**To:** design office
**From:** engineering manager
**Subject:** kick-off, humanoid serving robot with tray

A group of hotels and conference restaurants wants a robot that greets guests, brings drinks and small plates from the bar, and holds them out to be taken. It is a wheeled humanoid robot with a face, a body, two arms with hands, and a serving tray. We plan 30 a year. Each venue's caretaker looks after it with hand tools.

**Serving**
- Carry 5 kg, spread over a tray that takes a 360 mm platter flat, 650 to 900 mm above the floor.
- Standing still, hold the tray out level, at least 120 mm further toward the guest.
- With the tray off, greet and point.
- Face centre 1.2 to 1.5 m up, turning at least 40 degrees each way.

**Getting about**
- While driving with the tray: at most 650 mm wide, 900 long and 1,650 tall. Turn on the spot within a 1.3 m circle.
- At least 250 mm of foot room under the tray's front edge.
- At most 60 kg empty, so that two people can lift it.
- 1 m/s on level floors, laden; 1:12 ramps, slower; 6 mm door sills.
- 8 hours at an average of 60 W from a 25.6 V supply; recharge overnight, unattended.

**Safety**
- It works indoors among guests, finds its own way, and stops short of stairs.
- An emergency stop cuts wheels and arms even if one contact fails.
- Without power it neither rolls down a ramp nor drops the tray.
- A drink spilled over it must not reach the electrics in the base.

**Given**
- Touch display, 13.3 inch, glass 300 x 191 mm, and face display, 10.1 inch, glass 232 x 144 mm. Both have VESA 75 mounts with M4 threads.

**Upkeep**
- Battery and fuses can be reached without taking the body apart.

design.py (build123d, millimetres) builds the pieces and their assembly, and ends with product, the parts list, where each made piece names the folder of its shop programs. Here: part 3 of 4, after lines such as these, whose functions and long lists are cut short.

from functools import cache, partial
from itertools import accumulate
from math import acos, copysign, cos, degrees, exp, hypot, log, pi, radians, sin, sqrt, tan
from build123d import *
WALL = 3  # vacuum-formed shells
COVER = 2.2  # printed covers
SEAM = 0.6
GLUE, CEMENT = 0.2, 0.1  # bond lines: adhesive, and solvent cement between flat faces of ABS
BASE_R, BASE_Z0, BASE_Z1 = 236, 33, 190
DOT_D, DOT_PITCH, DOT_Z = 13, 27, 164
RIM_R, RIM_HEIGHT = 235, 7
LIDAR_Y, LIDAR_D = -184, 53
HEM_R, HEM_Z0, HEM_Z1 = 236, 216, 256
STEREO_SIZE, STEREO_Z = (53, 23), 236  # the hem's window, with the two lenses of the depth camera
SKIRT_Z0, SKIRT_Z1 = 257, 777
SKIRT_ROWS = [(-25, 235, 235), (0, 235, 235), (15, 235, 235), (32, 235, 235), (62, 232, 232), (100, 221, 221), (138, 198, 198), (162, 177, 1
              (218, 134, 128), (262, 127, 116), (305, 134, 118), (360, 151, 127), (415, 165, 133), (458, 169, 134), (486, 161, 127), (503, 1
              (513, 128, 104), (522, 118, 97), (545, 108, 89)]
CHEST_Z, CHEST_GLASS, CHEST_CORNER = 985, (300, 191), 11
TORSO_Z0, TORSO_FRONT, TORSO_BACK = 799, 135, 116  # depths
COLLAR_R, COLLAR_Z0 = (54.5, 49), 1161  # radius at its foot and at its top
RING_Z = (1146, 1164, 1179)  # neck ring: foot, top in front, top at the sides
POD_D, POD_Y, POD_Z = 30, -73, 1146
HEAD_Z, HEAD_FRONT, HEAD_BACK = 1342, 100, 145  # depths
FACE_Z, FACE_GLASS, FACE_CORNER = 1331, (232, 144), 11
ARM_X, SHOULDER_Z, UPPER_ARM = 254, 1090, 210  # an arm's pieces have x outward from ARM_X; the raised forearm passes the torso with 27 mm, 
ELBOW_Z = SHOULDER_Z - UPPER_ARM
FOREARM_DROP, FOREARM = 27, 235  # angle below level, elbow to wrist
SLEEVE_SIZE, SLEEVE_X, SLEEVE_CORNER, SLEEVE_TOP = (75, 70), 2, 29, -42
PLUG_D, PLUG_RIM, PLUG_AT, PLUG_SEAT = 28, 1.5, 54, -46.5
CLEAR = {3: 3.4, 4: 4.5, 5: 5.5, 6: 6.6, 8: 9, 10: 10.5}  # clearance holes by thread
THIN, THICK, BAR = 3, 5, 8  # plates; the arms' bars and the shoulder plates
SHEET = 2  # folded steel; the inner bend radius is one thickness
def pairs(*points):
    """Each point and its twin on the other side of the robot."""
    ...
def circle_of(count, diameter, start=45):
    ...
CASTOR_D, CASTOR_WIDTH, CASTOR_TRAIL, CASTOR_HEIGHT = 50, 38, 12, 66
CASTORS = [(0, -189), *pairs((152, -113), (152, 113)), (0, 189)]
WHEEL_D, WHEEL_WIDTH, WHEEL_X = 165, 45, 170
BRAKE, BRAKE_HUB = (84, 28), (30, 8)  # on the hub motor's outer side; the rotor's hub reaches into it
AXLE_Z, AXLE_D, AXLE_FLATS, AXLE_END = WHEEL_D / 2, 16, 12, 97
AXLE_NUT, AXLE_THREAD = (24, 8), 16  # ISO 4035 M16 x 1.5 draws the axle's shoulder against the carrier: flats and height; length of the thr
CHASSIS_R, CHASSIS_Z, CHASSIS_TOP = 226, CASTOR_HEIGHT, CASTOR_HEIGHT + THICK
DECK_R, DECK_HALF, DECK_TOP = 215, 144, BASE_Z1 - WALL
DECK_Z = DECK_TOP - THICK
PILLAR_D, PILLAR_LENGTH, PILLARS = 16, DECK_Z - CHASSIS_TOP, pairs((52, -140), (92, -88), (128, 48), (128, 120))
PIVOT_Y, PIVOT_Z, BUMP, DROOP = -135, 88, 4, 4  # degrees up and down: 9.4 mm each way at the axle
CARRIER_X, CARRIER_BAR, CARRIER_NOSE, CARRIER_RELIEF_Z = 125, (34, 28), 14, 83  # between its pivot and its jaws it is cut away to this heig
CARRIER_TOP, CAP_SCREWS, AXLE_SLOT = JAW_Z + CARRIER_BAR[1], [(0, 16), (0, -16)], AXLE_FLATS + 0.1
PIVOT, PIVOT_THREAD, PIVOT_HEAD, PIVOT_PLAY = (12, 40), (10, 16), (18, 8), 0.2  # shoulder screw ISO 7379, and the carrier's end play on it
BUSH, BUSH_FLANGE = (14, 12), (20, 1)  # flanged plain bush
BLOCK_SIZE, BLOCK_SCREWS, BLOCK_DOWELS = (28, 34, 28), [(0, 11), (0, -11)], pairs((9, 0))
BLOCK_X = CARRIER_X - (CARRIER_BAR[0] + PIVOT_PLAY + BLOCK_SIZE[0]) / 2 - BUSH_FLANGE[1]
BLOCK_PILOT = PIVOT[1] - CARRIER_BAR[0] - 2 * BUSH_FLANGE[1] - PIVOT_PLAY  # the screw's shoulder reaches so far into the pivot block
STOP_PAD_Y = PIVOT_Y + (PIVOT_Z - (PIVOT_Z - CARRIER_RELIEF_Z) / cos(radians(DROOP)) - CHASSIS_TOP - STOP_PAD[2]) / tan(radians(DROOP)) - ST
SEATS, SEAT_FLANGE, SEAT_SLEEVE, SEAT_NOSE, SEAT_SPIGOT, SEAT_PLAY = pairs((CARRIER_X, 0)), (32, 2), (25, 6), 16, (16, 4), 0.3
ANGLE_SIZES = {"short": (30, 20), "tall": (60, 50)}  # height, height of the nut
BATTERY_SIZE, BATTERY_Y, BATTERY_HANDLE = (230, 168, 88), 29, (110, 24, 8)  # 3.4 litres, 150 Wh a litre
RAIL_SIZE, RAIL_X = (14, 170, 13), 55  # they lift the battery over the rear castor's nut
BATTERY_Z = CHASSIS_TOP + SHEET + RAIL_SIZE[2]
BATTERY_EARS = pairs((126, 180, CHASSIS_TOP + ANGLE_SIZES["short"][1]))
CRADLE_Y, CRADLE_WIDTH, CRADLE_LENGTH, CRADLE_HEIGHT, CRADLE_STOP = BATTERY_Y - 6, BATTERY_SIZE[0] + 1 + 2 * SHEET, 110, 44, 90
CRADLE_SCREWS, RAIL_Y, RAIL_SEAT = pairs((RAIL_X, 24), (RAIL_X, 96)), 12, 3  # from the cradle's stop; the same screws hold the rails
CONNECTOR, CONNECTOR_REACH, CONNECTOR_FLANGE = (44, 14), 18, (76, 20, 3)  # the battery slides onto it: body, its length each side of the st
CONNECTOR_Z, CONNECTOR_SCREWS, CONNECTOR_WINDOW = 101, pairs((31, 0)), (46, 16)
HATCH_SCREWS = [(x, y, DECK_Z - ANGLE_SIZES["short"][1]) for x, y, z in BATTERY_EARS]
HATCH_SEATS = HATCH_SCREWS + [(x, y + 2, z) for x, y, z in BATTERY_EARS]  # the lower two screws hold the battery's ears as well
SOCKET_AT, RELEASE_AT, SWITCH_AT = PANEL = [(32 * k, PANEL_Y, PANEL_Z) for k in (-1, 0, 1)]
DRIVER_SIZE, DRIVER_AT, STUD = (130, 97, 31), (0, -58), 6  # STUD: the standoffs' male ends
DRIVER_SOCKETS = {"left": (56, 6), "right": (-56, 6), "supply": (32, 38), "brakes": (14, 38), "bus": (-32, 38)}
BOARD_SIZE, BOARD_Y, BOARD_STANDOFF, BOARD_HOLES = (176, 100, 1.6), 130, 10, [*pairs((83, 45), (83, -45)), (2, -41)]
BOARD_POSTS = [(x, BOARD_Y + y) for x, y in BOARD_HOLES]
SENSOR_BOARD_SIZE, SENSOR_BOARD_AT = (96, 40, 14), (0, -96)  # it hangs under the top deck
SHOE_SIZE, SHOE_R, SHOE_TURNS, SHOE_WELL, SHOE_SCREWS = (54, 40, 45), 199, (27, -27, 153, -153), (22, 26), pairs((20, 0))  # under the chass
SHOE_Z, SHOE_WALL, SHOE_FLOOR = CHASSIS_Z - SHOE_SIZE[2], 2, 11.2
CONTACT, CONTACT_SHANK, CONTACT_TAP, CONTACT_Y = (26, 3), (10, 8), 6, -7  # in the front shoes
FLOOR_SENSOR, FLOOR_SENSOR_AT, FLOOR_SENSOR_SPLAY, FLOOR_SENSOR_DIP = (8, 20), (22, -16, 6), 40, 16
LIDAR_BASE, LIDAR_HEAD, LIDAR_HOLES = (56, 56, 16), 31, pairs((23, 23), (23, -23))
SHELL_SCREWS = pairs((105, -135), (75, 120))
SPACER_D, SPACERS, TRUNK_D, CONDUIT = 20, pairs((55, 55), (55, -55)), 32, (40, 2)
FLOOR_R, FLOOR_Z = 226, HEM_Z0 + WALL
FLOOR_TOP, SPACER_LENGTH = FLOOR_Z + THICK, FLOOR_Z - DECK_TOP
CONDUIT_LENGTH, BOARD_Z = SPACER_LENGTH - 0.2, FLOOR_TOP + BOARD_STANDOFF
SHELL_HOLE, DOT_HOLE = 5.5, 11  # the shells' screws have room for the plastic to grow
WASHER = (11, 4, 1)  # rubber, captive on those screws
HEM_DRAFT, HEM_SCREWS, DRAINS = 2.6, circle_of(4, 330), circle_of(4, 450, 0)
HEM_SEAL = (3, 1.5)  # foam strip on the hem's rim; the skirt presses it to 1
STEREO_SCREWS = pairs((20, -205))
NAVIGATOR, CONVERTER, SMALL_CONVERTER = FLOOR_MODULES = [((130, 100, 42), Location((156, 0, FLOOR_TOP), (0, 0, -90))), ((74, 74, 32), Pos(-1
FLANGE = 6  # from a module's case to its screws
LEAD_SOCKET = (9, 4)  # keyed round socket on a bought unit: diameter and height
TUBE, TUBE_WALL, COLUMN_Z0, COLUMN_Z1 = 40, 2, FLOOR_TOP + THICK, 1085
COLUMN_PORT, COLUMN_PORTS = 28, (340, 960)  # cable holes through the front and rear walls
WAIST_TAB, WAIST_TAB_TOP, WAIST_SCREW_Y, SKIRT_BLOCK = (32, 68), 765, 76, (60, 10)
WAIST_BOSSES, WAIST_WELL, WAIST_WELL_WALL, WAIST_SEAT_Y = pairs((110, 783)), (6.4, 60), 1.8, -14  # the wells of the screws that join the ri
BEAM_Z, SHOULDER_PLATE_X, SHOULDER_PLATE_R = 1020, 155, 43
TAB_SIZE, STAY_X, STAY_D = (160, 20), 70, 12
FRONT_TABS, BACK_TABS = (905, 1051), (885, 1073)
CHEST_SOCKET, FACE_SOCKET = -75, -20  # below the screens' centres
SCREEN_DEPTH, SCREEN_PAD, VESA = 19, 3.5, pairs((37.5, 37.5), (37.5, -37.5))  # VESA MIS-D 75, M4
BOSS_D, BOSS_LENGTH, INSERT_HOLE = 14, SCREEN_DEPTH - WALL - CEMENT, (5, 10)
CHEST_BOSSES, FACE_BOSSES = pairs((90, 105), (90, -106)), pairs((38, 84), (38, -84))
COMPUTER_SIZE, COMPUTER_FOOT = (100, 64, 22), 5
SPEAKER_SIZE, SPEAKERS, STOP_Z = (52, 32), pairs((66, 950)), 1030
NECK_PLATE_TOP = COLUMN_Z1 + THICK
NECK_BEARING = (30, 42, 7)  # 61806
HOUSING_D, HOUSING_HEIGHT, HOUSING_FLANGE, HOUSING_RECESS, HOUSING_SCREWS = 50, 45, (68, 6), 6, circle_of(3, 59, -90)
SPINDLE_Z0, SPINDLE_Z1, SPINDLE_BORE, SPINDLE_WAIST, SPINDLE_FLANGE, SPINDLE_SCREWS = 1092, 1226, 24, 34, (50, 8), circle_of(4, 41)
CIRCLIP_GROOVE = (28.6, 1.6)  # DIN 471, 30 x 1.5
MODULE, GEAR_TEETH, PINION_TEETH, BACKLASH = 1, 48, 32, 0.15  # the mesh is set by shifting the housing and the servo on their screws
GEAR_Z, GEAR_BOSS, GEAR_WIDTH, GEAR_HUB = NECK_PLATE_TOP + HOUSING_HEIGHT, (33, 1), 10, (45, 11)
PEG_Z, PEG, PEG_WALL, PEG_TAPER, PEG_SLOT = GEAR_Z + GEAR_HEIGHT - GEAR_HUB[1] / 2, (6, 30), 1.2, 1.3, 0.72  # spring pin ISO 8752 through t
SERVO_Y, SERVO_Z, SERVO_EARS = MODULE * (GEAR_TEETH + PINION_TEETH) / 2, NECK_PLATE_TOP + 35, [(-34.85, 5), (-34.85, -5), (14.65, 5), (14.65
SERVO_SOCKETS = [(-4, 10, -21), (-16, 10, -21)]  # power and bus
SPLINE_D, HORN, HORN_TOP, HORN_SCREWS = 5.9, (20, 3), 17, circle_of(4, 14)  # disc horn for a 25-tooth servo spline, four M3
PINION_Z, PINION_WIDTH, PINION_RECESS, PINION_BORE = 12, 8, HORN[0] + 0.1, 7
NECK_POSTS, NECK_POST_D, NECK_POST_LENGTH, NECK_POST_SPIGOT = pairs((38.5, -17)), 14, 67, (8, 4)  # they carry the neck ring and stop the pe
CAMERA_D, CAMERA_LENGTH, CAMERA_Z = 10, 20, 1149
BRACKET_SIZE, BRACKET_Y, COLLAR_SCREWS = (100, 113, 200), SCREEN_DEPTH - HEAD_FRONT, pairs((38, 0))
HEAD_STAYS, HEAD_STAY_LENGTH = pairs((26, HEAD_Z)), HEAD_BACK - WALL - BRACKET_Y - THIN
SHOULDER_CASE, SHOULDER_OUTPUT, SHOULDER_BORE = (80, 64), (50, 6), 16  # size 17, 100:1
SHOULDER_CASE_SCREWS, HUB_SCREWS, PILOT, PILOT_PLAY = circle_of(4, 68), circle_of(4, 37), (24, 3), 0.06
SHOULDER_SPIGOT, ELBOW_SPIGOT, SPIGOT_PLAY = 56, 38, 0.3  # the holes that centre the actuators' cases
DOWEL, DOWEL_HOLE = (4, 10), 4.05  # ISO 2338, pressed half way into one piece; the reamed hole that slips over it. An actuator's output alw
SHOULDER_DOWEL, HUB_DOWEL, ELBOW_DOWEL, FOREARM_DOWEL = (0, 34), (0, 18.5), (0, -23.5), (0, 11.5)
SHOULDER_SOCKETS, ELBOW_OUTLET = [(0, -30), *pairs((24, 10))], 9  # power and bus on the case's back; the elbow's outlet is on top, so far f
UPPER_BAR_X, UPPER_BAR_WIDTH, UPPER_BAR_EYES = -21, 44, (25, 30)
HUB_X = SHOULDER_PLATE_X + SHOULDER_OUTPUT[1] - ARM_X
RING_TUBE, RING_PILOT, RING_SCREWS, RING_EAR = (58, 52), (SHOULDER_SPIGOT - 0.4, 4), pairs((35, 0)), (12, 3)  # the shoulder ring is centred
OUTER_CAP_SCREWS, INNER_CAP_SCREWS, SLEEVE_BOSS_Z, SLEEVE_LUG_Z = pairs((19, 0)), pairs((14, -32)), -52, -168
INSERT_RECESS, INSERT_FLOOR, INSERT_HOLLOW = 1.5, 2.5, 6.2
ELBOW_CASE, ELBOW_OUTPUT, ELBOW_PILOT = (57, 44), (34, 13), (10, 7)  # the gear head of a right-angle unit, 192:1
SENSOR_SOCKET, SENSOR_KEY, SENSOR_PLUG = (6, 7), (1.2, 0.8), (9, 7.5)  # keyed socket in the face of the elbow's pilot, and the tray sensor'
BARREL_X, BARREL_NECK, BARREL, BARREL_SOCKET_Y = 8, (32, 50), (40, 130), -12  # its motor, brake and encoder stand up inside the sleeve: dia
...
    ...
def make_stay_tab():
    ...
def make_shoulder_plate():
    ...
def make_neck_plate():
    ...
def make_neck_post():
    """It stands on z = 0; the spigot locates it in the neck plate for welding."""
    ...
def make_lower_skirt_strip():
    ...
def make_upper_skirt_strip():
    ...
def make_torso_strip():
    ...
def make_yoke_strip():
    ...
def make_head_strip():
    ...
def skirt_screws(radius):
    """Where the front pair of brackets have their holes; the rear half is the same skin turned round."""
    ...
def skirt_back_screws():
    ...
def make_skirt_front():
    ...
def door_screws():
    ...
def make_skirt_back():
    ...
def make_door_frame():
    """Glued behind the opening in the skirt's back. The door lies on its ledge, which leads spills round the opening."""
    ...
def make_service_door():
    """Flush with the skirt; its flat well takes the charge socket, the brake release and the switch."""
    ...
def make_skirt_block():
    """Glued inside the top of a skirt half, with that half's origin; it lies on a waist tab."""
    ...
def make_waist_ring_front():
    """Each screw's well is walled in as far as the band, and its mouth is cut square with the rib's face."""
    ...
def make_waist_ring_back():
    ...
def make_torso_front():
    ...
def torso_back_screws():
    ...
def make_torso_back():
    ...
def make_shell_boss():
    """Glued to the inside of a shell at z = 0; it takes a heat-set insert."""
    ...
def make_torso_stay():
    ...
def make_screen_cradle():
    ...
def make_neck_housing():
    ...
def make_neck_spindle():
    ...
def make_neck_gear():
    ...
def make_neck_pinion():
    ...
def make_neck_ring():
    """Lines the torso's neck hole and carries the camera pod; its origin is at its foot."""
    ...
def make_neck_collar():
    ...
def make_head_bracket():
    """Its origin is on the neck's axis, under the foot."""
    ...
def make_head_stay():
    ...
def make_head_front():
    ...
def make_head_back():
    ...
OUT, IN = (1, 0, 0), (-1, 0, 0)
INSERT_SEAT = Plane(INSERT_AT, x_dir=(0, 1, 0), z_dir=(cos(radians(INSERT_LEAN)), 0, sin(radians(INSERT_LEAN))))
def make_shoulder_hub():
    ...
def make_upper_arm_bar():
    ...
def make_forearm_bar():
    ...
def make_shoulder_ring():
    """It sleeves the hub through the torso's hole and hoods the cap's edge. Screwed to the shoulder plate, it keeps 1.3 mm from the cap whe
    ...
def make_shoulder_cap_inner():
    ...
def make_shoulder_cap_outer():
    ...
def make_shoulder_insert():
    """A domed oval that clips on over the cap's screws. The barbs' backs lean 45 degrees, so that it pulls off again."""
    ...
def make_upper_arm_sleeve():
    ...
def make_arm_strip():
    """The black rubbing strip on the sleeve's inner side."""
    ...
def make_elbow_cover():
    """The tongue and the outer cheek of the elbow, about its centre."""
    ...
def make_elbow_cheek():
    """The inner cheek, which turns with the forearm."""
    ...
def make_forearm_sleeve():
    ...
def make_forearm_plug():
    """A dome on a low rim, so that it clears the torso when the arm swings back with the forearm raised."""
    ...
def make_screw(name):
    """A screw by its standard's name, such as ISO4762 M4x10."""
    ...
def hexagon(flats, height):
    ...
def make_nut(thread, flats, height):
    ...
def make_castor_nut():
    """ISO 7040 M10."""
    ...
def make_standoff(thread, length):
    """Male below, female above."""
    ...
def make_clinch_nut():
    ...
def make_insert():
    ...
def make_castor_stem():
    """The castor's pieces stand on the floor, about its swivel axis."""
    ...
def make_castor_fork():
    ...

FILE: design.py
def make_castor_wheel():
    half, radius = CASTOR_WIDTH / 2, CASTOR_D / 2
    with BuildPart() as wheel:
        with BuildSketch():
            with BuildLine():
                tread = ThreePointArc((-half, radius - 9), (0, radius), (half, radius - 9))
                Polyline(tread @ 1, (half, 3.05), (-half, 3.05), tread @ 0)
            make_face()
        revolve(axis=Axis.X)
    return wheel.part


def make_hub_motor_stator():
    """The hub motor's pieces lie along z, which points outward, about the middle of the tyre."""
    end = AXLE_END - WHEEL_X
    with BuildPart() as stator:
        rods(AXLE_D, WHEEL_WIDTH / 2 + 1 + BRAKE[1] - end, [(0, 0, end)], (0, 0, 1))
        with Locations(*[(0, side * (AXLE_FLATS / 2 + 3), end) for side in (1, -1)]):
            Box(AXLE_D, 6, CARRIER_X + CARRIER_BAR[0] / 2 - AXLE_END, align=UP, mode=Mode.SUBTRACT)
        Cylinder(52, 26)
        rods(8, 30, [(0, 0, end)], (0, 0, 1), Mode.SUBTRACT)  # the lead comes out through the axle
    return stator.part


def make_hub_motor_rotor():
    half, seat, hub = WHEEL_WIDTH / 2, AXLE_D / 2 + 0.05, BRAKE_HUB[0] / 2
    return turned([(seat, -half), (20, -half), (24, 3 - half), (58, 3 - half), (64, 1 - half), (64, half - 1), (58, half - 3), (24, half - 3), (20, half), (hub, half),
                   (hub, half + BRAKE_HUB[1]), (seat, half + BRAKE_HUB[1]), (seat, 13.2), (52.5, 13.2), (52.5, -13.2), (seat, -13.2)])


def make_hub_motor_brake():
    """Keyed on the axle's outer end. Without current its springs clamp a disc that is splined to the rotor's hub; its leads run through the axle."""
    face, outer, room = WHEEL_WIDTH / 2 + 1, BRAKE[0] / 2, BRAKE_HUB[0] / 2 + 0.5
    return turned([(room, face), (outer, face), (outer, face + BRAKE[1] - 2), (outer - 2, face + BRAKE[1]), (AXLE_D / 2, face + BRAKE[1]), (AXLE_D / 2, face + BRAKE_HUB[1]), (room, face + BRAKE_HUB[1])])


def make_hub_motor_tyre():
    with BuildPart() as tyre:
        add(ring(WHEEL_D, 128, WHEEL_WIDTH).moved(Pos(0, 0, -WHEEL_WIDTH / 2)))
        fillet(tyre.edges().filter_by(GeomType.CIRCLE).group_by(SortBy.RADIUS)[-1], 9)
    return tyre.part


def make_pivot_screw():
    """The end of its shoulder is z = 0."""
    (shoulder, length), (thread, reach), (head, height) = PIVOT, PIVOT_THREAD, PIVOT_HEAD
    with BuildPart() as screw:
        add(turned([(0, -reach), (thread / 2 - 0.9, -reach), (thread / 2, 0.9 - reach), (thread / 2, -3), (4, -3), (4, 0), (shoulder / 2 - 0.3, 0), (shoulder / 2, 0.3), (shoulder / 2, length),
                    (head / 2, length), (head / 2, length + height - 0.7), (head / 2 - 0.7, length + height), (0, length + height)]))
        with Locations((0, 0, length + height - 5)):
            add(hexagon(6, 5), mode=Mode.SUBTRACT)
    return screw.part


def make_pivot_bush():
    """Its flange lies on z = 0; the bore is as it comes when pressed in."""
    bore, (outer, length), (flange, height) = PIVOT[0] / 2 + 0.03, BUSH, BUSH_FLANGE
    return turned([(bore, height - length), (outer / 2 - 0.5, height - length), (outer / 2, height - length + 0.8), (outer / 2, 0), (flange / 2, 0), (flange / 2, height), (bore + 0.3, height), (bore, height - 0.3)])


def make_neck_peg():
    """It runs down from z = 0. Its slot faces -y, and is turned into the line of the load."""
    diameter, length = PEG
    with BuildPart() as peg:
        with Locations((0, 0, -length / 2)):
            Cylinder(diameter / 2, length)
            chamfer(peg.edges().filter_by(GeomType.CIRCLE), PEG_TAPER, 0.5 * PEG_WALL)
            Cylinder(diameter / 2 - PEG_WALL, length, mode=Mode.SUBTRACT)
        with Locations((0, -diameter / 2, -length / 2)):
            Box(PEG_SLOT, diameter, length, mode=Mode.SUBTRACT)
    return peg.part


def make_set_screw(d, length):
    """ISO 4026; its socket end is z = 0."""
    with BuildPart() as screw:
        add(turned([(0, -length), (0.38 * d, -length), (d / 2, 0.12 * d - length), (d / 2, 0), (0, 0)]))
        with Locations((0, 0, -2)):
            add(hexagon(d / 2, 2), mode=Mode.SUBTRACT)
    return screw.part


def make_dowel():
    with BuildPart() as dowel:
        Cylinder(DOWEL[0] / 2, DOWEL[1], align=UP)
        chamfer(dowel.edges().filter_by(GeomType.CIRCLE), 0.4)
    return dowel.part


def barrel_sensor(diameter, length):
    """It looks along z from z = 0."""
    with BuildPart() as sensor:
        Cylinder(diameter / 2, length, align=DOWN)
        chamfer(sensor.edges().filter_by(GeomType.CIRCLE), 0.3)
    return sensor.part


def make_grommet(hole, wall, length):
    """Its flange lies on z = 0."""
    outer, bore = hole / 2, hole / 2 - wall
    return turned([(bore, -length), (outer, -length), (outer, 0), (outer + 1.5, 0), (outer + 1.5, 1.5), (bore + 1, 1.5), (bore, 0.5)])


def make_bumper_rim():
    """Rubber edge trim, with a lip that goes up inside the base shell."""
    lip = BASE_R - WALL - GLUE
    return turned([(lip - 2.6, 0), (RIM_R - 1.5, 0), (RIM_R, 1.5), (RIM_R, RIM_HEIGHT - GLUE), (lip, RIM_HEIGHT - GLUE), (lip - 0.2, RIM_HEIGHT + 8), (lip - 2.6, RIM_HEIGHT + 8)])


def make_battery():
    """Its front face is y = 0, with the socket for power and gauge; it has an ear on each side, and a handle behind."""
    (width, depth, height), (grip, reach, rail) = BATTERY_SIZE, BATTERY_HANDLE
    x, y, z = BATTERY_EARS[0]
    with BuildPart() as battery:
        with BuildSketch(Plane.XZ):
            RectangleRounded(width, height, 4, align=(Align.CENTER, Align.MIN))
        extrude(amount=-depth)
        chamfer(battery.edges().group_by(Axis.Y)[0], 2)
        with BuildSketch(Plane.XZ.offset(BATTERY_Y - y)):
            with Locations((0, z - BATTERY_Z + 4)):
                RectangleRounded(2 * x + 14, 22, 5)
            with Locations(*pairs((x, z - BATTERY_Z))):
                Circle(CLEAR[5] / 2, mode=Mode.SUBTRACT)
            Rectangle(width - 10, 2 * height, mode=Mode.SUBTRACT)
        extrude(amount=-2)
        with BuildSketch(Plane.XZ), Locations((0, CONNECTOR_Z - BATTERY_Z)):
            RectangleRounded(CONNECTOR[0] + 0.4, CONNECTOR[1] + 0.4, 3.2)
        extrude(amount=CRADLE_Y - BATTERY_Y + CONNECTOR_REACH + 1, dir=(0, 1, 0), mode=Mode.SUBTRACT)
        with BuildSketch(Plane.XY.offset((height - rail) / 2)):
            with Locations((0, depth)):
                RectangleRounded(grip, 2 * reach, 14)
                RectangleRounded(grip - 2 * rail, 2 * (reach - rail + 2), 6, mode=Mode.SUBTRACT)
        extrude(amount=rail)
    return battery.part


def make_battery_connector():
    """Its flange lies on z = 0. The nose floats 1.5 mm and has a lead-in; the leads leave the rear body's top."""
    with BuildPart() as connector:
        with BuildSketch():
            RectangleRounded(*CONNECTOR, 3)
        extrude(amount=CONNECTOR_REACH, both=True)
        chamfer(connector.edges().group_by(Axis.Z)[-1], 2)
        with BuildSketch():
            RectangleRounded(*CONNECTOR_FLANGE[:2], 3)
        extrude(amount=CONNECTOR_FLANGE[2])
        holes(CLEAR[4], CONNECTOR_SCREWS)
    return connector.part


def make_module(size, fins=0, feet=0, thread=4, rows=(-1,)):
    """A cased electronic module on a flange with two screw holes; its rows of sockets face -y (-1) or +y (1)."""
    length, width, height = size
    with BuildPart() as module:
        with BuildSketch(Plane.XY.offset(feet)):
            RectangleRounded(length + 4 * FLANGE, min(width, 40), 3)
        extrude(amount=2)
        with BuildSketch(Plane.XY.offset(feet)):
            RectangleRounded(length, width, 3)
        extrude(amount=height)
        if feet:
            rods(10, feet, module_screws(size, (0, 0)), (0, 0, 1))
        holes(CLEAR[thread], module_screws(size, (0, 0)))
        if fins:
            with Locations((0, 0, feet + height)), GridLocations(8, 0, fins, 1):
                Box(4, width, 8, mode=Mode.SUBTRACT)
        for row in rows:
            with Locations((0, row * width / 2, feet + 8)), GridLocations(16, 0, int(length // 16) - 1, 1):
                Box(12, 6, 8)
    return module.part


def make_motor_driver():
    """Its keyed sockets look up."""
    with BuildPart() as driver:
        add(make_module(DRIVER_SIZE, rows=()))
        with Locations((0, -DRIVER_SIZE[1] / 2, DRIVER_SIZE[2])), GridLocations(8, 0, 12, 1):
            Box(4, DRIVER_SIZE[1] - 22, 8, align=(Align.CENTER, Align.MIN, Align.MAX), mode=Mode.SUBTRACT)
        rods(12, LEAD_SOCKET[1], level(DRIVER_SOCKETS.values(), DRIVER_SIZE[2]), (0, 0, 1))
    return driver.part


def make_lidar():
    with BuildPart() as lidar:
        with BuildSketch():
            RectangleRounded(*LIDAR_BASE[:2], 5)
        extrude(amount=-LIDAR_BASE[2])
        Cylinder(LIDAR_D / 2, LIDAR_HEAD, align=UP)
        fillet(lidar.edges().group_by(Axis.Z)[-1], 3)
        holes(CLEAR[3], LIDAR_HOLES)
        rods(*LEAD_SOCKET, [(0, LIDAR_BASE[1] / 2, -LIDAR_BASE[2] / 2)], (0, 1, 0))
    return lidar.part


def make_dock_sensor():
    return turned([(0, -12), (DOT_HOLE / 2 - 0.1, -12), (DOT_HOLE / 2 - 0.1, 0), (DOT_D / 2, 0), (DOT_D / 2, 0.8), (4, 1.2), (4, 0.6), (0, 1.2)])


def make_depth_camera():
    """On its foot, about the middle of its face. It looks level, and sees the floor from 0.43 m ahead."""
    foot, back = FLOOR_TOP - STEREO_Z, STEREO_SCREWS[0][1] + HEM_R
    with BuildPart() as camera:
        with BuildSketch(Plane.XZ):
            SlotOverall(STEREO_SIZE[0] - 1, STEREO_SIZE[1] - 1)
        extrude(amount=6 - back)
        with Locations((0, back - 2, foot)):
            Box(STEREO_SIZE[0], 16, 4, align=UP)
        holes(CLEAR[4], [(x, back, foot) for x, y in STEREO_SCREWS], 5)
        with BuildSketch(Plane.XZ):
            with Locations(*pairs((13, 0))):
                Circle(7.5)
                Circle(4.5, mode=Mode.SUBTRACT)
        extrude(amount=-1, mode=Mode.SUBTRACT)
    return camera.part


def make_push_switch():
    return turned([(0, -26), (8, -26), (8, -12), (10, -12), (10, 0), (11.5, 0), (11, 2), (8, 2), (8, 1), (7.5, 1), (7.5, 2.5), (0, 2.5)])


def make_charge_socket():
    """Its contacts are live, so they are the female ones, sunk in the insulator."""
    with BuildPart() as socket:
        add(turned([(0, -16), (8, -16), (8, -10), (10, -10), (10, 0), (12, 0), (12, 2), (10, 2), (10, 7), (8, 7), (8, 0), (7, 0), (7, 6), (0, 6)]))
        holes(2.6, level(circle_of(3, 8, 90), 6), 10)
    return socket.part


def make_stop_button():
    """The collar and threaded body, without the contact blocks behind."""
    with BuildPart() as body:
        add(turned([(0, -13), (11, -13), (11, 0), (14.75, 0), (14.75, 11), (9.2, 11), (9.2, 4), (0, 4)]))
    return body.part


def make_stop_head():
    with BuildPart() as head:
        rods(40, 19, [(0, 0, 20)], (0, 0, 1))
        fillet(head.edges().group_by(Axis.Z)[-1], 9)
        rods(18.3, 10, [(0, 0, 10)], (0, 0, 1))
    return head.part


def make_stop_contacts():
    with BuildPart() as contacts:
        with Locations((0, 0, -13)):
            Box(29.5, 29.5, 6, align=DOWN)
            with Locations((0, 0, -6)), GridLocations(10, 0, 2, 1):
                Box(9.7, 38, 28, align=DOWN)
    return contacts.part


def make_speaker():
    size, depth = SPEAKER_SIZE
    with BuildPart() as speaker:
        with BuildSketch():
            RectangleRounded(size, size, 6)
        extrude(amount=2)
        add(turned([(0, 2), (24, 2), (16, 16), (20, 16), (20, depth), (0, depth)]))
        add(turned([(0, 0), (22, 0), (7, 10), (0, 7)]), mode=Mode.SUBTRACT)
    return speaker.part


def screen_case(glass, corner, socket):
    """A display behind its black-bordered cover glass; the glass's face is z = 0."""
    with BuildPart() as case:
        with BuildSketch():
            RectangleRounded(*glass, corner)
        extrude(amount=-WALL)
        with BuildSketch():
            RectangleRounded(glass[0] - 8, glass[1] - 8, corner)
        extrude(amount=SCREEN_PAD - SCREEN_DEPTH)
        rods(12, SCREEN_PAD, [(x, y, -SCREEN_DEPTH) for x, y in VESA], (0, 0, 1))
        rods(4, 9, [(x, y, -SCREEN_DEPTH) for x, y in VESA], (0, 0, 1), Mode.SUBTRACT)
        rods(*LEAD_SOCKET, [(0, socket, SCREEN_PAD - SCREEN_DEPTH)], (0, 0, -1))
        add(screen_panel(glass, 1), mode=Mode.SUBTRACT)
    return case.part


def screen_panel(glass, room=0):
    with BuildPart() as panel:
        with BuildSketch():
            RectangleRounded(glass[0] - 19 + 2 * room, glass[1] - 17 + 2 * room, 2 + room)
        extrude(amount=-2)
    return panel.part


def make_camera():
    return turned([(0, -CAMERA_LENGTH), (CAMERA_D / 2, -CAMERA_LENGTH), (CAMERA_D / 2, 0), (3, 0), (3, -0.8), (0, -0.2)])


def make_bearing_outer():
    return ring(NECK_BEARING[1], 37.8, NECK_BEARING[2])


def make_bearing_inner():
    bore, outer, width = NECK_BEARING
    return turned([(bore / 2, 0), (17.1, 0), (17.1, 2), (18.85, 2), (18.85, width - 2), (17.1, width - 2), (17.1, width), (bore / 2, width)])


def make_circlip():
    with BuildPart() as clip:
        add(ring(36, CIRCLIP_GROOVE[0], 1.5))
        Box(4, 20, 2, align=(Align.CENTER, Align.MIN, Align.MIN), mode=Mode.SUBTRACT)
    return clip.part


def make_neck_servo():
    """A standard-size servo: the ears' underside is z = 0, and the output is on the z axis."""
    with BuildPart() as case:
        with Locations((-10.1, 0, -26.7)):
            Box(40.4, 20, 36.7, align=UP)
        fillet(case.edges().filter_by(Axis.Z), 1.5)
        with Locations((-10.1, 0, 0)):
            Box(54.5, 18, 2.5, align=UP)
        holes(3.4, SERVO_EARS)
        rods(13, 1.6, [(0, 0, 10)], (0, 0, 1))
        rods(*LEAD_SOCKET, SERVO_SOCKETS, (0, 1, 0))
        rods(SPLINE_D + 0.1, 8, [(0, 0, 11.6)], (0, 0, -1), Mode.SUBTRACT)
    return case.part


def make_neck_servo_output():
    """The shaft, with the disc horn and its centre screw that come with the servo."""
    shaft, disc, under = SPLINE_D / 2, HORN[0] / 2, HORN_TOP - HORN[1]
    with BuildPart() as output:
        add(turned([(0, 3.7), (shaft, 3.7), (shaft, 12), (4.5, 12), (4.5, under), (disc, under), (disc, HORN_TOP), (2.75, HORN_TOP), (2.75, HORN_TOP + 2), (0, HORN_TOP + 2)]))
        holes(3, [(x, y, HORN_TOP) for x, y in HORN_SCREWS], HORN[1])
    return output.part


def actuator_case(size, output, screws, thread, spigot, dowel):
    """The mounting face is z = 0, and the case lies below it."""
    with BuildPart() as case:
        Cylinder(size[0] / 2, size[1], align=DOWN)
        chamfer(case.edges().group_by(Axis.Z)[0], 3)
        Cylinder((spigot - SPIGOT_PLAY) / 2, PILOT[1], align=UP)
        chamfer(case.edges().group_by(Axis.Z)[-1], 0.5)
        holes(output[0] + 0.1, [(0, 0)], 12.1)
        holes(thread, screws, 10)
        holes(DOWEL[0], [dowel], DOWEL[1] / 2)
    return case.part


def make_shoulder_actuator_case():
    diameter, length = SHOULDER_CASE
    with BuildPart() as case:
        add(actuator_case(SHOULDER_CASE, SHOULDER_OUTPUT, SHOULDER_CASE_SCREWS, 5, SHOULDER_SPIGOT, SHOULDER_DOWEL))
        Hole(SHOULDER_BORE / 2)
        rods(*LEAD_SOCKET, level(SHOULDER_SOCKETS, -length), (0, 0, -1))
        rods(LEAD_SOCKET[0], LEAD_SOCKET[1] + 1, [(0, diameter / 2 - 1, ELBOW_OUTLET - length)], (0, 1, 0))
    return case.part


def make_elbow_actuator_case():
    """Its barrel runs along -y."""
    middle = UPPER_BAR_X + BAR - BARREL_X
    with BuildPart() as case:
        add(actuator_case(ELBOW_CASE, ELBOW_OUTPUT, ELBOW_CASE_SCREWS, 4, ELBOW_SPIGOT, (ELBOW_DOWEL[0], -ELBOW_DOWEL[1])))
        rods(BARREL_NECK[0], BARREL_NECK[1] - 23, [(0, -23, middle)], (0, -1, 0))
        rods(BARREL[0], BARREL[1] - BARREL_NECK[1], [(0, -BARREL_NECK[1], middle)], (0, -1, 0))
        rods(*LEAD_SOCKET, [(BARREL_SOCKET_Y, -BARREL[1], middle)], (0, -1, 0))
        holes(4, [(0, 0, -ELBOW_CASE[1])], 8)
    return case.part


def actuator_output(output, pilot, screws, dowel):
    with BuildPart() as flange:
        rods(output[0], output[1] + 12, [(0, 0, -12)], (0, 0, 1))
        rods(pilot[0] - 0.04, pilot[1], [(0, 0, output[1])], (0, 0, 1))
        chamfer(flange.edges().group_by(Axis.Z)[-1], 0.5)
        holes(5, [(x, y, output[1]) for x, y in screws], 11)
        holes(DOWEL_HOLE, [(*dowel, output[1])], DOWEL[1] / 2 + 1)
    return flange.part


def make_shoulder_actuator_output():
    with BuildPart() as output:
        add(actuator_output(SHOULDER_OUTPUT, PILOT, HUB_SCREWS, HUB_DOWEL))
        Hole(SHOULDER_BORE / 2)
    return output.part


def keyed_nose():
    """What the sensor's plug has in its socket, below z = 0."""
    with BuildPart() as nose:
        Cylinder(SENSOR_SOCKET[0] / 2, SENSOR_SOCKET[1], align=DOWN)
        with Locations((SENSOR_SOCKET[0] / 2, 0)):
            Box(2 * SENSOR_KEY[1], SENSOR_KEY[0], SENSOR_SOCKET[1], align=DOWN, mode=Mode.SUBTRACT)
    return nose.part


def make_elbow_actuator_output():
    """The driver's sensor input is wired through it, to a socket in the pilot's face."""
    with BuildPart() as output:
        add(actuator_output(ELBOW_OUTPUT, ELBOW_PILOT, ELBOW_OUTPUT_SCREWS, (FOREARM_DOWEL[0], -FOREARM_DOWEL[1])))
        with Locations((0, 0, ELBOW_OUTPUT[1] + ELBOW_PILOT[1])):
            add(keyed_nose(), mode=Mode.SUBTRACT)
    return output.part


def make_tray_sensor_plug():
    with BuildPart() as plug:
        Cylinder(SENSOR_PLUG[0] / 2, SENSOR_PLUG[1], align=UP)
        chamfer(plug.edges().group_by(Axis.Z)[-1], 1)
        add(keyed_nose())
    return plug.part


def make_tray_tape():
    with BuildPart() as tape:
        Box(*TAPE, align=UP)
    return tape.part


def make_plunger_body():
    """Its nose is z = 0, and the ball stands out above it."""
    outer, length, room = PLUNGER[0] / 2, PLUNGER[1], PLUNGER_BALL / 2 + 0.05
    with BuildPart() as body:
        add(turned([(0, -length), (outer - 0.6, -length), (outer, 0.6 - length), (outer, -0.6), (outer - 0.6, 0), (room - 0.08, 0), (room - 0.08, -0.3), (room, -0.3), (room, -8.6), (0, -8.6)]))
        with Locations((0, 0, -length)):
            Box(PLUNGER[0], 1, 1.2, align=UP, mode=Mode.SUBTRACT)
    return body.part


def make_plunger_ball():
    with BuildPart() as ball:
        with Locations((0, 0, PLUNGER_STROKE - PLUNGER_BALL / 2)):
            Sphere(PLUNGER_BALL / 2)
    return ball.part


# ---------------------------------------------------------------- the robot
# Machine screws, the pivots, the axle nuts and the plungers come with a dry locking patch, as liquid thread lock cracks ABS. Screws that bear on the formed shells have a rubber washer.
SCREWS = {"Frame screw": "ISO7380 M6x16", "Axle screw": "ISO4762 M6x16", "Spacer screw": "ISO7380 M8x20", "Column screw": "ISO4762 M8x20", "Cradle screw": "ISO7380 M4x10",
          "Shoe screw": "TAPPING 3.5x19", "Contact screw": "ISO7380 M4x8", "Seam screw": "TAPPING 2.9x9.5", "Block screw": "ISO7380 M6x16", "Connector screw": "ISO7380 M4x8", "Door screw": "ISO7380 M4x10",
          "Angle screw": "ISO7380 M4x6", "Module screw": "ISO7380 M4x6", "Board screw": "ISO7380 M3x6", "Lidar screw": "ISO4762 M3x20",
          "Shell screw": "ISO7380 M4x8", "Battery screw": "ISO7380 M4x12", "Hatch screw": "ISO7380 M4x10", "Hem screw": "ISO7380 M4x8", "Camera screw": "ISO7380 M4x8",
          "Skirt screw": "ISO7380 M4x10", "Waist screw": "ISO4762 M4x20", "Waist ring screw": "TAPPING 2.9x22", "Stay screw": "ISO7380 M4x10", "Screen screw": "ISO7380 M4x10",
          "Boss screw": "ISO7380 M4x8", "Computer screw": "ISO7380 M3x10", "Back screw": "ISO7380 M4x10", "Housing screw": "ISO4762 M4x10", "Shoulder ring screw": "ISO7380 M4x10",
          "Servo screw": "ISO7380 M3x8", "Pinion screw": "ISO7380 M3x6", "Neck ring screw": "ISO7380 M4x8", "Spindle screw": "ISO7380 M4x10", "Collar screw": "TAPPING 3.5x13",
          "Shoulder case screw": "ISO4762 M5x16", "Hub screw": "ISO4762 M5x90", "Inner cap screw": "TAPPING 3.5x19", "Cover screw": "ISO7380 M4x10", "Sleeve screw": "TAPPING 2.9x9.5",
          "Elbow case screw": "ISO4762 M4x16", "Elbow output screw": "ISO4762 M5x16", "Elbow cover screw": "ISO7380 M4x12", "Hand screw": "TAPPING 3.5x19", "Socket screw": "ISO4762 M5x30",
          "Tray screw": "ISO10642 M4x12"}
ABOVE, BELOW, AHEAD, BEHIND = (0, 0, 1), (0, 0, -1), (0, -1, 0), (0, 1, 0)
SIDES = {"left": 1, "right": -1}


def screws(name, places, way, frames=(Location(),)):
    """Screws whose heads bear at these places and look that way."""
    return [frame * facing(at, way) * make_screw(SCREWS[name]) for frame in frames for at in places]


def level(places, z):
    return [(x, y, z) for x, y, *rest in places]


def upright(places, y, z0=0):
    return [(x, y, z0 + z) for x, z in places]


def sideways(places, x, z0=0):
    return [(x, y, z0 + z) for y, z in places]


def cable(d, finish, *runs):
    """A cable along straight runs, each a body's name and its corners; it takes each corner at a radius of 3.2 diameters."""
    bodies, corners = zip(*[(body, Vector(corner)) for body, *run in runs for corner in run])
    ways = [(b - a).normalized() for a, b in zip(corners, corners[1:])]
    through = [(bodies[0], corners[0], ways[0])]
    for body, corner, before, after in zip(bodies[1:], corners[1:], ways, ways[1:]):
        reach = max(3.2 * d * tan(radians(before.get_angle(after)) / 2), 1)
        through += [(body, corner - before * reach, before), (body, corner + after * reach, after)]
    return {"d": d, "finish": f"{finish} rubber", "through": [[body, list(at), list(way)] for body, at, way in [*through, (bodies[-1], corners[-1], ways[-1])]]}


def each(places, piece):
    return [(place if isinstance(place, Location) else Pos(*place)) * piece for place in places]


if __name__ == "__main__":
    wheels = [Plane((side * WHEEL_X, 0, AXLE_Z), x_dir=(0, 0, 1), z_dir=(side, 0, 0)).location for side in SIDES.values()]
    arms = [Pos(side * ARM_X, 0, SHOULDER_Z) * Rot(0, 0, 90 - 90 * side) for side in SIDES.values()]
    elbows = [arm * Pos(0, 0, -UPPER_ARM) for arm in arms]
    forearms = [Pos(side * ARM_X, 0, ELBOW_Z) * Rot(FOREARM_DROP, 0, 0) * Rot(0, 90 - 90 * side, 0) for side in SIDES.values()]
    flat_across = lambda x: Plane.YZ.offset(x).location  # a plate that stands across x, with its thickness outward
    flat_front = lambda y, z: Plane((0, y, z), x_dir=(1, 0, 0), z_dir=AHEAD).location  # one that faces ahead
    inward = lambda x: Plane((x, 0, 0), x_dir=(0, 1, 0), z_dir=IN).location
    skirts = [Pos(0, 0, SKIRT_Z0) * Rot(0, 0, turn) for turn in (0, 180)]
    chest, face = flat_front(-TORSO_FRONT, CHEST_Z), flat_front(-HEAD_FRONT, FACE_Z)
    cradle_y, tab_y = SCREEN_DEPTH - TORSO_FRONT + THIN, TUBE / 2
    front_stays, back_stays = [[(x, z) for z in tabs for x in (STAY_X, -STAY_X)] for tabs in (FRONT_TABS, BACK_TABS)]
    bosses = [screen * Pos(x, z, -WALL - CEMENT) * Rot(180, 0, 0) for screen, places in ((chest, CHEST_BOSSES), (face, FACE_BOSSES)) for x, z in places]
    bearings = [(0, 0, NECK_PLATE_TOP + HOUSING_RECESS), (0, 0, GEAR_Z - NECK_BEARING[2])]
    servo_ears = [(x, SERVO_Y + y) for x, y in SERVO_EARS]
    panel = [facing(at, BEHIND) for at in PANEL]
    stop, servo = facing((0, TORSO_BACK, STOP_Z), BEHIND), Pos(0, SERVO_Y, SERVO_Z)
    horn = servo * Rot(0, 0, 180 / PINION_TEETH)
    tray_bars = [Plane((side * TRAY_BAR_X, SOCKET_Y, TRAY_BAR_Z), x_dir=ABOVE, z_dir=BEHIND).location for side in SIDES.values()]
    balls = pairs((TRAY_BAR_X, SOCKET_Y + DETENT_AT, TRAY_BAR_Z - BALL_DROP - PLUNGER_STROKE))
    bar_face, shoulder_face = UPPER_BAR_X + BAR, SHOULDER_PLATE_X - ARM_X
    angles = [Pos(at) for at in level(BATTERY_EARS, CHASSIS_TOP)] + [Location(at, (0, 180, 0)) for at in level(HATCH_SCREWS, DECK_Z)]
    nuts = [place * facing((0, -SHEET, ANGLE_SIZES[size][1]), AHEAD) for size, places in (("short", angles), ("tall", skirt_bracket_places()[2:])) for place in places]
    connector = Plane((0, CRADLE_Y, CONNECTOR_Z), x_dir=OUT, z_dir=BEHIND).location
    nuts += [facing((x, CRADLE_Y - SHEET, CONNECTOR_Z), AHEAD) for x, z in CONNECTOR_SCREWS]
    skirt_seats, door_seats = [[skirts[1] * place for place in places] for places in (skirt_screws(SKIRT_ROWS[1][1]), door_screws())]
    back_seats = [facing(at, BEHIND) for at in upright(back_stays, TORSO_BACK) + upright(HEAD_STAYS, HEAD_BACK)]
    shoes, sensor_board = [Pos(0, 0, SHOE_Z) * shoe for shoe in SHOES], Location((*SENSOR_BOARD_AT, DECK_Z), (0, 180, 0))
    floor_sensors = [shoe * seat for shoe in shoes for seat in FLOOR_SENSOR_SEATS]
    pivot_face = BLOCK_X + BLOCK_SIZE[0] / 2 - BLOCK_PILOT
    sensor_plugs = [forearm * inward(bar_face - ELBOW_OUTPUT[1] - ELBOW_PILOT[1]) for forearm in forearms]
    torso, head = Pos(0, 0, CHEST_Z), Pos(0, 0, HEAD_Z)
    both_sides = [torso * Rot(0, 0, turn) for turn in (0, 180)]
    seam_seats = [frame * seat for frame, seats in ((skirts[1], skirt_back_screws()), (torso, torso_back_screws())) for seat in seats]
    # each arm's dowels, with the face that they stand in: shoulder case, both ends of the hub, elbow case, forearm bar
    dowels = [frame * facing((x - DOWEL[1] / 2, *at), OUT) for arm, elbow, forearm in zip(arms, elbows, forearms)
              for frame, x, at in ((arm, shoulder_face, SHOULDER_DOWEL), (arm, HUB_X, HUB_DOWEL), (arm, UPPER_BAR_X, HUB_DOWEL), (elbow, bar_face, ELBOW_DOWEL), (forearm, FOREARM_BAR_X + BAR, FOREARM_DOWEL))]

    assembly = Compound(children=[
        Pos(0, 0, CHASSIS_Z) * make_chassis_plate(),  # Chassis plate-1
        *each(CASTORS, make_castor_stem()),  # Castor stem
        *each(CASTORS, make_castor_fork()),  # Castor fork
        *each([(x, y - CASTOR_TRAIL, CASTOR_D / 2) for x, y in CASTORS], make_castor_wheel()),  # Castor wheel
        *each(level(CASTORS, CHASSIS_TOP), make_castor_nut()),  # Castor nut
        *each(level(PILLARS, CHASSIS_TOP), make_pillar()),  # Pillar
        *each([Pos(0, 0, CHASSIS_TOP) * block for block in BLOCKS], make_pivot_block()),  # Pivot block
        *screws("Block screw", level(BLOCK_SCREWS, CHASSIS_Z), BELOW, BLOCKS),  # Block screw
        *each([facing((s * pivot_face, PIVOT_Y, PIVOT_Z), (s, 0, 0)) for s in SIDES.values()], make_pivot_screw()),  # Pivot screw
        *each([facing((s * CARRIER_X + way * CARRIER_BAR[0] / 2, PIVOT_Y, PIVOT_Z), (way, 0, 0)) for way in (1, -1) for s in SIDES.values()], make_pivot_bush()),  # Pivot bush
        *each(pairs((CARRIER_X, STOP_PAD_Y, CHASSIS_TOP)), make_stop_pad()),  # Stop pad
        *each(level(SEATS, CARRIER_TOP) + [facing(at, BELOW) for at in level(SEATS, DECK_Z)], make_spring_seat()),  # Spring seat
        *each(level(SEATS, CARRIER_TOP + SEAT_FLANGE[1]), make_suspension_spring()),  # Suspension spring
        *each(pairs((CARRIER_X, 0, AXLE_Z)), make_wheel_carrier()),  # Wheel carrier

        *each(pairs((CARRIER_X, 0, AXLE_Z - AXLE_D / 2 - THICK)), make_axle_cap()),  # Axle cap
        *screws("Axle screw", level(pairs(*[(CARRIER_X, y) for x, y in CAP_SCREWS]), AXLE_Z - AXLE_D / 2 - THICK), BELOW),  # Axle screw
        *each(wheels, make_hub_motor_stator()),  # Hub motor stator
        *each(wheels, make_hub_motor_rotor()),  # Hub motor rotor
        *each(wheels, make_hub_motor_tyre()),  # Hub motor tyre
        *each(wheels, make_hub_motor_brake()),  # Hub motor brake
        *each([wheel * Pos(0, 0, CARRIER_X - CARRIER_BAR[0] / 2 - AXLE_NUT[1] - WHEEL_X) for wheel in wheels], make_nut(AXLE_D, *AXLE_NUT)),  # Axle nut
        *screws("Frame screw", level(PILLARS, CHASSIS_Z), BELOW),  # Frame screw
        *screws("Frame screw", level(PILLARS, DECK_TOP), ABOVE),  # Frame screw
        Pos(0, CRADLE_Y, CHASSIS_TOP) * make_battery_cradle(),  # Battery cradle-1
        *each(pairs((RAIL_X, CRADLE_Y, CHASSIS_TOP + SHEET)), make_battery_rail()),  # Battery rail
        *screws("Cradle screw", [(x, CRADLE_Y + y, CHASSIS_TOP + SHEET + RAIL_SEAT) for x, y in CRADLE_SCREWS], ABOVE),  # Cradle screw
        connector * make_battery_connector(),  # Battery connector-1
        *screws("Connector screw", level(CONNECTOR_SCREWS, CONNECTOR_FLANGE[2]), ABOVE, [connector]),  # Connector screw
        Pos(0, BATTERY_Y, BATTERY_Z) * make_battery(),  # Battery-1
        *screws("Battery screw", [(x, y + 4, z) for x, y, z in HATCH_SEATS[2:]], BEHIND),  # Battery screw
        *each(angles, make_fixing_angle()),  # Fixing angle
        *each(nuts, make_clinch_nut()),  # Clinch nut
        *screws("Angle screw", [(*angle_foot(x, y), CHASSIS_TOP + SHEET) for x, y, z in BATTERY_EARS], ABOVE),  # Angle screw
        *screws("Angle screw", [(*angle_foot(x, y), DECK_Z - SHEET) for x, y, z in HATCH_SCREWS], BELOW),  # Angle screw
        *screws("Angle screw", [(*angle_foot(0, 0), SHEET)], ABOVE, skirt_bracket_places()),  # Angle screw
        *each(shoes, make_sensor_shoe()),  # Sensor shoe
        *screws("Shoe screw", level(SHOE_SCREWS, CHASSIS_TOP), ABOVE, SHOES),  # Shoe screw
        *each([shoe * Pos(0, CONTACT_Y) for shoe in shoes[:2]], make_dock_contact()),  # Dock contact
        *screws("Contact screw", [(0, CONTACT_Y, SHOE_FLOOR)], ABOVE, shoes[:2]),  # Contact screw
        *each(floor_sensors, barrel_sensor(*FLOOR_SENSOR)),  # Floor sensor
        Pos(*DRIVER_AT, CHASSIS_TOP) * make_motor_driver(),  # Motor driver-1
        *screws("Module screw", level(module_screws(DRIVER_SIZE, DRIVER_AT), CHASSIS_TOP + 2), ABOVE),  # Module screw
        sensor_board * make_module(SENSOR_BOARD_SIZE, thread=3, rows=(-1, 1)),  # Sensor board-1
        *screws("Board screw", level(module_screws(SENSOR_BOARD_SIZE, SENSOR_BOARD_AT), DECK_Z - 2), BELOW),  # Board screw
        Pos(0, 0, DECK_Z) * make_top_deck(),  # Top deck-1
        facing((0, 0, DECK_Z), BELOW) * make_grommet(TRUNK_D, 1.5, THICK),  # Trunk grommet-1
        Pos(0, LIDAR_Y, DECK_Z) * make_lidar(),  # Lidar-1
        *screws("Lidar screw", [(x, LIDAR_Y + y, DECK_Z - LIDAR_BASE[2]) for x, y in LIDAR_HOLES], BELOW),  # Lidar screw
        *each(level(SPACERS, DECK_TOP), make_slot_spacer()),  # Slot spacer
        *screws("Spacer screw", level(SPACERS, DECK_Z), BELOW),  # Spacer screw
        Pos(0, 0, DECK_TOP) * make_cable_conduit(),  # Cable conduit-1
        Pos(0, 0, BASE_Z0) * make_base_shell(),  # Base shell-1
        *each(level(SHELL_SCREWS, BASE_Z1) + level(HEM_SCREWS, HEM_Z0 - WASHER[2]), ring(*WASHER)),  # Shell washer
        *screws("Shell screw", level(SHELL_SCREWS, BASE_Z1 + WASHER[2]), ABOVE),  # Shell screw
        Pos(0, 0, BASE_Z0 - RIM_HEIGHT) * make_bumper_rim(),  # Bumper rim-1
        *each([Pos(0, 0, BASE_Z0) * dot for dot in DOTS], make_dock_sensor()),  # Dock sensor
        Pos(0, 0, BASE_Z0) * make_battery_hatch(),  # Battery hatch-1
        *screws("Hatch screw", [(x, y + 4, z) for x, y, z in HATCH_SCREWS], BEHIND),  # Hatch screw

        Pos(0, 0, HEM_Z0) * make_hem_band(),  # Hem band-1
        Pos(0, 0, HEM_Z1) * ring(2 * HEM_R - 1, 2 * (HEM_R - HEM_SEAL[0]) - 1, HEM_SEAL[1]),  # Hem seal-1
        Pos(0, 0, FLOOR_Z) * make_skirt_floor(),  # Skirt floor-1
        *screws("Hem screw", level(HEM_SCREWS, HEM_Z0 - WASHER[2]), BELOW),  # Hem screw
        Pos(0, -HEM_R, STEREO_Z) * make_depth_camera(),  # Depth camera-1
        *screws("Camera screw", level(STEREO_SCREWS, FLOOR_TOP + 4), ABOVE),  # Camera screw
        *each(skirt_bracket_places(), make_skirt_bracket()),  # Skirt bracket
        NAVIGATOR[1] * make_module(NAVIGATOR[0], 14),  # Navigation computer-1
        CONVERTER[1] * make_module(CONVERTER[0], 8),  # Main converter-1
        SMALL_CONVERTER[1] * make_module(SMALL_CONVERTER[0]),  # Small converter-1
        *screws("Module screw", level(FLOOR_MODULE_SCREWS, FLOOR_TOP + 2), ABOVE),  # Module screw
        *each(level(BOARD_POSTS, FLOOR_TOP), make_standoff(3, BOARD_STANDOFF)),  # Board standoff
        Pos(0, BOARD_Y, BOARD_Z) * make_power_board(),  # Power board-1
        *screws("Board screw", level(BOARD_POSTS, BOARD_Z + BOARD_SIZE[2]), ABOVE),  # Board screw
        Pos(0, 0, FLOOR_TOP) * make_column_foot(),  # Column foot-1
        *screws("Column screw", level(SPACERS, COLUMN_Z0), ABOVE),  # Column screw
        Pos(0, 0, COLUMN_Z0) * make_column(),  # Column-1
        *each([facing((0, way[1] * TUBE / 2, z), way) for way in (AHEAD, BEHIND) for z in COLUMN_PORTS], make_grommet(COLUMN_PORT, 1.5, TUBE_WALL + 1)),  # Port grommet
        *each([Rot(0, 0, turn) * flat_front(THIN / 2, COLUMN_Z0) * Pos(TUBE / 2, 0) for turn in (0, 90, 180, 270)], make_gusset()),  # Gusset
        *each([Location((0, 0, WAIST_TAB_TOP - THICK), (0, 0, turn)) for turn in (0, 180)], make_waist_tab()),  # Waist tab
        *each([arm * Pos(0, 0, BEAM_Z - SHOULDER_Z) * flat_across(TUBE / 2 - ARM_X) for arm in arms], make_shoulder_beam()),  # Shoulder beam
        *each([arm * flat_across(shoulder_face) for arm in arms], make_shoulder_plate()),  # Shoulder plate
        *each([flat_front(-tab_y, z) for z in FRONT_TABS] + [flat_front(tab_y + THIN, z) for z in BACK_TABS], make_stay_tab()),  # Stay tab
        Pos(0, 0, COLUMN_Z1) * make_neck_plate(),  # Neck plate-1
        skirts[0] * make_skirt_front(),  # Skirt front-1
        skirts[1] * make_skirt_back(),  # Skirt back-1
        *each(skirts, make_skirt_block()),  # Skirt block
        *each(skirts, make_lower_skirt_strip()),  # Lower skirt strip
        *each(skirts, make_upper_skirt_strip()),  # Upper skirt strip
        *screws("Seam screw", [(0, 0, 0)], ABOVE, seam_seats),  # Seam screw
        *each(skirt_seats + back_seats, ring(*WASHER)),  # Shell washer
        *screws("Skirt screw", [(0, 0, WASHER[2])], ABOVE, skirt_seats),  # Skirt screw
        skirts[1] * make_door_frame(),  # Door frame-1
        skirts[1] * make_service_door(),  # Service door-1
        *screws("Door screw", [(0, 0, 0)], ABOVE, door_seats),  # Door screw
        panel[0] * make_charge_socket(),  # Charge socket-1
        panel[1] * make_push_switch(),  # Brake release-1
        panel[2] * make_push_switch(),  # Power switch-1
        *each([place * Pos(0, 0, -COVER - 3) for place in panel], make_nut(20, 24, 3)),  # Panel nut
        Pos(0, 0, SKIRT_Z1) * make_waist_ring_front(),  # Waist ring front-1
        Location((0, 0, SKIRT_Z1), (0, 0, 180)) * make_waist_ring_back(),  # Waist ring back-1
        *screws("Waist screw", [(0, y, SKIRT_Z1 + SEAM + 3) for y in (-WAIST_SCREW_Y, WAIST_SCREW_Y)], ABOVE),  # Waist screw
        *screws("Waist ring screw", upright(WAIST_BOSSES, WAIST_SEAT_Y), AHEAD),  # Waist ring screw

        torso * make_torso_front(),  # Torso front-1
        torso * make_torso_back(),  # Torso back-1
        *each(both_sides, make_torso_strip()),  # Torso strip
        *each(both_sides, make_yoke_strip()),  # Yoke strip
        *each(bosses, make_shell_boss()),  # Shell boss
        *each([boss * Pos(0, 0, BOSS_LENGTH) for boss in bosses] + [seat * Pos(0, 0, -WALL - 2 * GLUE) for seat in door_seats], make_insert()),  # Insert
        *screws("Boss screw", upright(CHEST_BOSSES, cradle_y, CHEST_Z) + upright(FACE_BOSSES, BRACKET_Y + THIN, FACE_Z), BEHIND),  # Boss screw
        flat_front(cradle_y, CHEST_Z) * make_screen_cradle(),  # Screen cradle-1
        chest * screen_case(CHEST_GLASS, CHEST_CORNER, CHEST_SOCKET),  # Chest screen-1
        chest * screen_panel(CHEST_GLASS),  # Chest screen panel-1
        *screws("Screen screw", upright(VESA, cradle_y, CHEST_Z) + upright(VESA, BRACKET_Y + THIN, FACE_Z), BEHIND),  # Screen screw
        Plane((0, cradle_y, CHEST_Z), x_dir=IN, z_dir=BEHIND).location * make_module(COMPUTER_SIZE, 10, COMPUTER_FOOT, 3),  # Interface computer-1
        *screws("Computer screw", upright(module_screws(COMPUTER_SIZE, (0, 0)), cradle_y + COMPUTER_FOOT + 2, CHEST_Z), BEHIND),  # Computer screw
        *each([facing(at, BEHIND) for at in upright(front_stays, cradle_y) + upright(back_stays, tab_y + THIN)], make_torso_stay()),  # Torso stay
        *screws("Stay screw", upright(front_stays, cradle_y - THIN) + upright(back_stays, tab_y) + upright(HEAD_STAYS, BRACKET_Y), AHEAD),  # Stay screw
        *screws("Stay screw", upright(front_stays, -tab_y), BEHIND),  # Stay screw
        *screws("Back screw", [(0, 0, WASHER[2])], ABOVE, back_seats),  # Back screw
        *each([Plane(at, x_dir=OUT, z_dir=AHEAD).location for at in upright(SPEAKERS, TORSO_BACK - WALL - GLUE)], make_speaker()),  # Speaker
        stop * make_stop_button(),  # Emergency stop body-1
        stop * make_stop_head(),  # Emergency stop head-1
        stop * make_stop_contacts(),  # Emergency stop contacts-1
        stop * Pos(0, 0, -WALL - 6) * ring(29, 22, 6),  # Emergency stop nut-1

        Pos(0, 0, NECK_PLATE_TOP) * make_neck_housing(),  # Neck housing-1
        *screws("Housing screw", level(HOUSING_SCREWS, NECK_PLATE_TOP + HOUSING_FLANGE[1]), ABOVE),  # Housing screw
        *each(bearings, make_bearing_outer()),  # Neck bearing outer ring
        *each(bearings, make_bearing_inner()),  # Neck bearing inner ring
        Pos(0, 0, SPINDLE_Z0) * make_neck_spindle(),  # Neck spindle-1
        Pos(0, 0, NECK_PLATE_TOP + HOUSING_RECESS - CIRCLIP_GROOVE[1]) * make_circlip(),  # Circlip-1
        Pos(0, 0, GEAR_Z) * make_neck_gear(),  # Neck gear-1
        Plane((0, -SPINDLE_BORE / 2, PEG_Z), x_dir=ABOVE, z_dir=BEHIND).location * make_neck_peg(),  # Neck peg-1
        *each(level(servo_ears, NECK_PLATE_TOP), make_standoff(3, SERVO_Z - NECK_PLATE_TOP)),  # Servo standoff
        servo * make_neck_servo(),  # Neck servo-1
        horn * make_neck_servo_output(),  # Neck servo output-1
        *screws("Servo screw", level(servo_ears, SERVO_Z + 2.5), ABOVE),  # Servo screw
        horn * Pos(0, 0, PINION_Z) * make_neck_pinion(),  # Neck pinion-1
        *screws("Pinion screw", level(HORN_SCREWS, PINION_Z + PINION_WIDTH), ABOVE, [horn]),  # Pinion screw
        *each(level(NECK_POSTS, NECK_PLATE_TOP), make_neck_post()),  # Neck post
        Pos(0, 0, RING_Z[0]) * make_neck_ring(),  # Neck ring-1
        *screws("Neck ring screw", level(NECK_POSTS, NECK_PLATE_TOP + NECK_POST_LENGTH + 3), ABOVE),  # Neck ring screw
        facing((0, POD_Y - POD_D / 2 + 1, CAMERA_Z), AHEAD) * make_camera(),  # Camera-1
        Pos(0, 0, COLLAR_Z0) * make_neck_collar(),  # Neck collar-1
        Pos(0, 0, SPINDLE_Z1) * make_head_bracket(),  # Head bracket-1
        *screws("Spindle screw", level(SPINDLE_SCREWS, SPINDLE_Z1 + THIN), ABOVE),  # Spindle screw
        *screws("Collar screw", level(COLLAR_SCREWS, SPINDLE_Z1 + THIN), ABOVE),  # Collar screw
        *each([facing(at, BEHIND) for at in upright(HEAD_STAYS, BRACKET_Y + THIN)], make_head_stay()),  # Head stay
        face * screen_case(FACE_GLASS, FACE_CORNER, FACE_SOCKET),  # Face screen-1
        face * screen_panel(FACE_GLASS),  # Face screen panel-1
        head * make_head_front(),  # Head front-1
        head * make_head_back(),  # Head back-1
        *each([head * Rot(0, 0, turn) for turn in (0, 180)], make_head_strip()),  # Head strip

        *each([arm * flat_across(shoulder_face) for arm in arms], make_shoulder_actuator_case()),  # Shoulder actuator case
        *each([arm * flat_across(shoulder_face) for arm in arms], make_shoulder_actuator_output()),  # Shoulder actuator output
        *screws("Shoulder case screw", sideways(SHOULDER_CASE_SCREWS, shoulder_face + BAR), OUT, arms),  # Shoulder case screw
        *each(dowels + level(on_each(BLOCKS, BLOCK_DOWELS), CHASSIS_Z), make_dowel()),  # Dowel
        *each(arms, make_shoulder_ring()),  # Shoulder ring
        *screws("Shoulder ring screw", sideways(RING_SCREWS, shoulder_face + BAR + RING_EAR[1]), OUT, arms),  # Shoulder ring screw
        *each([arm * flat_across(HUB_X) for arm in arms], make_shoulder_hub()),  # Shoulder hub
        *each([arm * flat_across(UPPER_BAR_X) for arm in arms], make_upper_arm_bar()),  # Upper arm bar
        *each([arm * flat_across(bar_face) for arm in arms] + [(0, 0, SPINDLE_Z1 + THIN)], make_grommet(PILOT[0], 3, 4.8)),  # Grommet
        *screws("Hub screw", sideways(HUB_SCREWS, bar_face), OUT, arms),  # Hub screw
        *each(arms, make_shoulder_cap_inner()),  # Shoulder cap inner
        *screws("Inner cap screw", sideways(INNER_CAP_SCREWS, bar_face), OUT, arms),  # Inner cap screw
        *each(arms, make_shoulder_cap_outer()),  # Shoulder cap outer
        *each([arm * INSERT_SEAT.offset(-INSERT_RECESS).location for arm in arms], make_shoulder_insert()),  # Shoulder insert
        *each(arms, make_upper_arm_sleeve()),  # Upper arm sleeve
        *each(arms, make_arm_strip()),  # Arm strip
        *screws("Cover screw", sideways(OUTER_CAP_SCREWS + [(0, SLEEVE_BOSS_Z)], bar_face + 4), OUT, arms),  # Cover screw
        *screws("Sleeve screw", [(SLEEVE_X + SLEEVE_SIZE[0] / 2, 0, SLEEVE_LUG_Z)], OUT, arms),  # Sleeve screw
        *each([elbow * inward(bar_face) for elbow in elbows], make_elbow_actuator_case()),  # Elbow actuator case
        *each([forearm * inward(bar_face) for forearm in forearms], make_elbow_actuator_output()),  # Elbow actuator output
        *screws("Elbow case screw", sideways(ELBOW_CASE_SCREWS, UPPER_BAR_X), IN, elbows),  # Elbow case screw
        *each(elbows, make_elbow_cover()),  # Elbow cover
        *screws("Elbow cover screw", [(bar_face + ELBOW_CASE[1] + 6, 0, 0)], OUT, elbows),  # Elbow cover screw
        *each([forearm * flat_across(FOREARM_BAR_X) for forearm in forearms], make_forearm_bar()),  # Forearm bar
        *screws("Elbow output screw", sideways(ELBOW_OUTPUT_SCREWS, FOREARM_BAR_X), IN, forearms),  # Elbow output screw
        *each(forearms, make_elbow_cheek()),  # Elbow cheek
        *screws("Elbow cover screw", [(FOREARM_BAR_X - CHEEK_SEAT, CHEEK_SCREW_Y, 0)], IN, forearms),  # Elbow cover screw
        *each(forearms, make_forearm_sleeve()),  # Forearm sleeve
        *screws("Cover screw", [(FOREARM_BAR_X - 4, -s, 0) for s in FOREARM_SCREWS], IN, forearms),  # Cover screw
        *each([forearm * facing((PLUG_SEAT - GLUE, -PLUG_AT, 0), IN) for forearm in forearms], make_forearm_plug()),  # Forearm plug
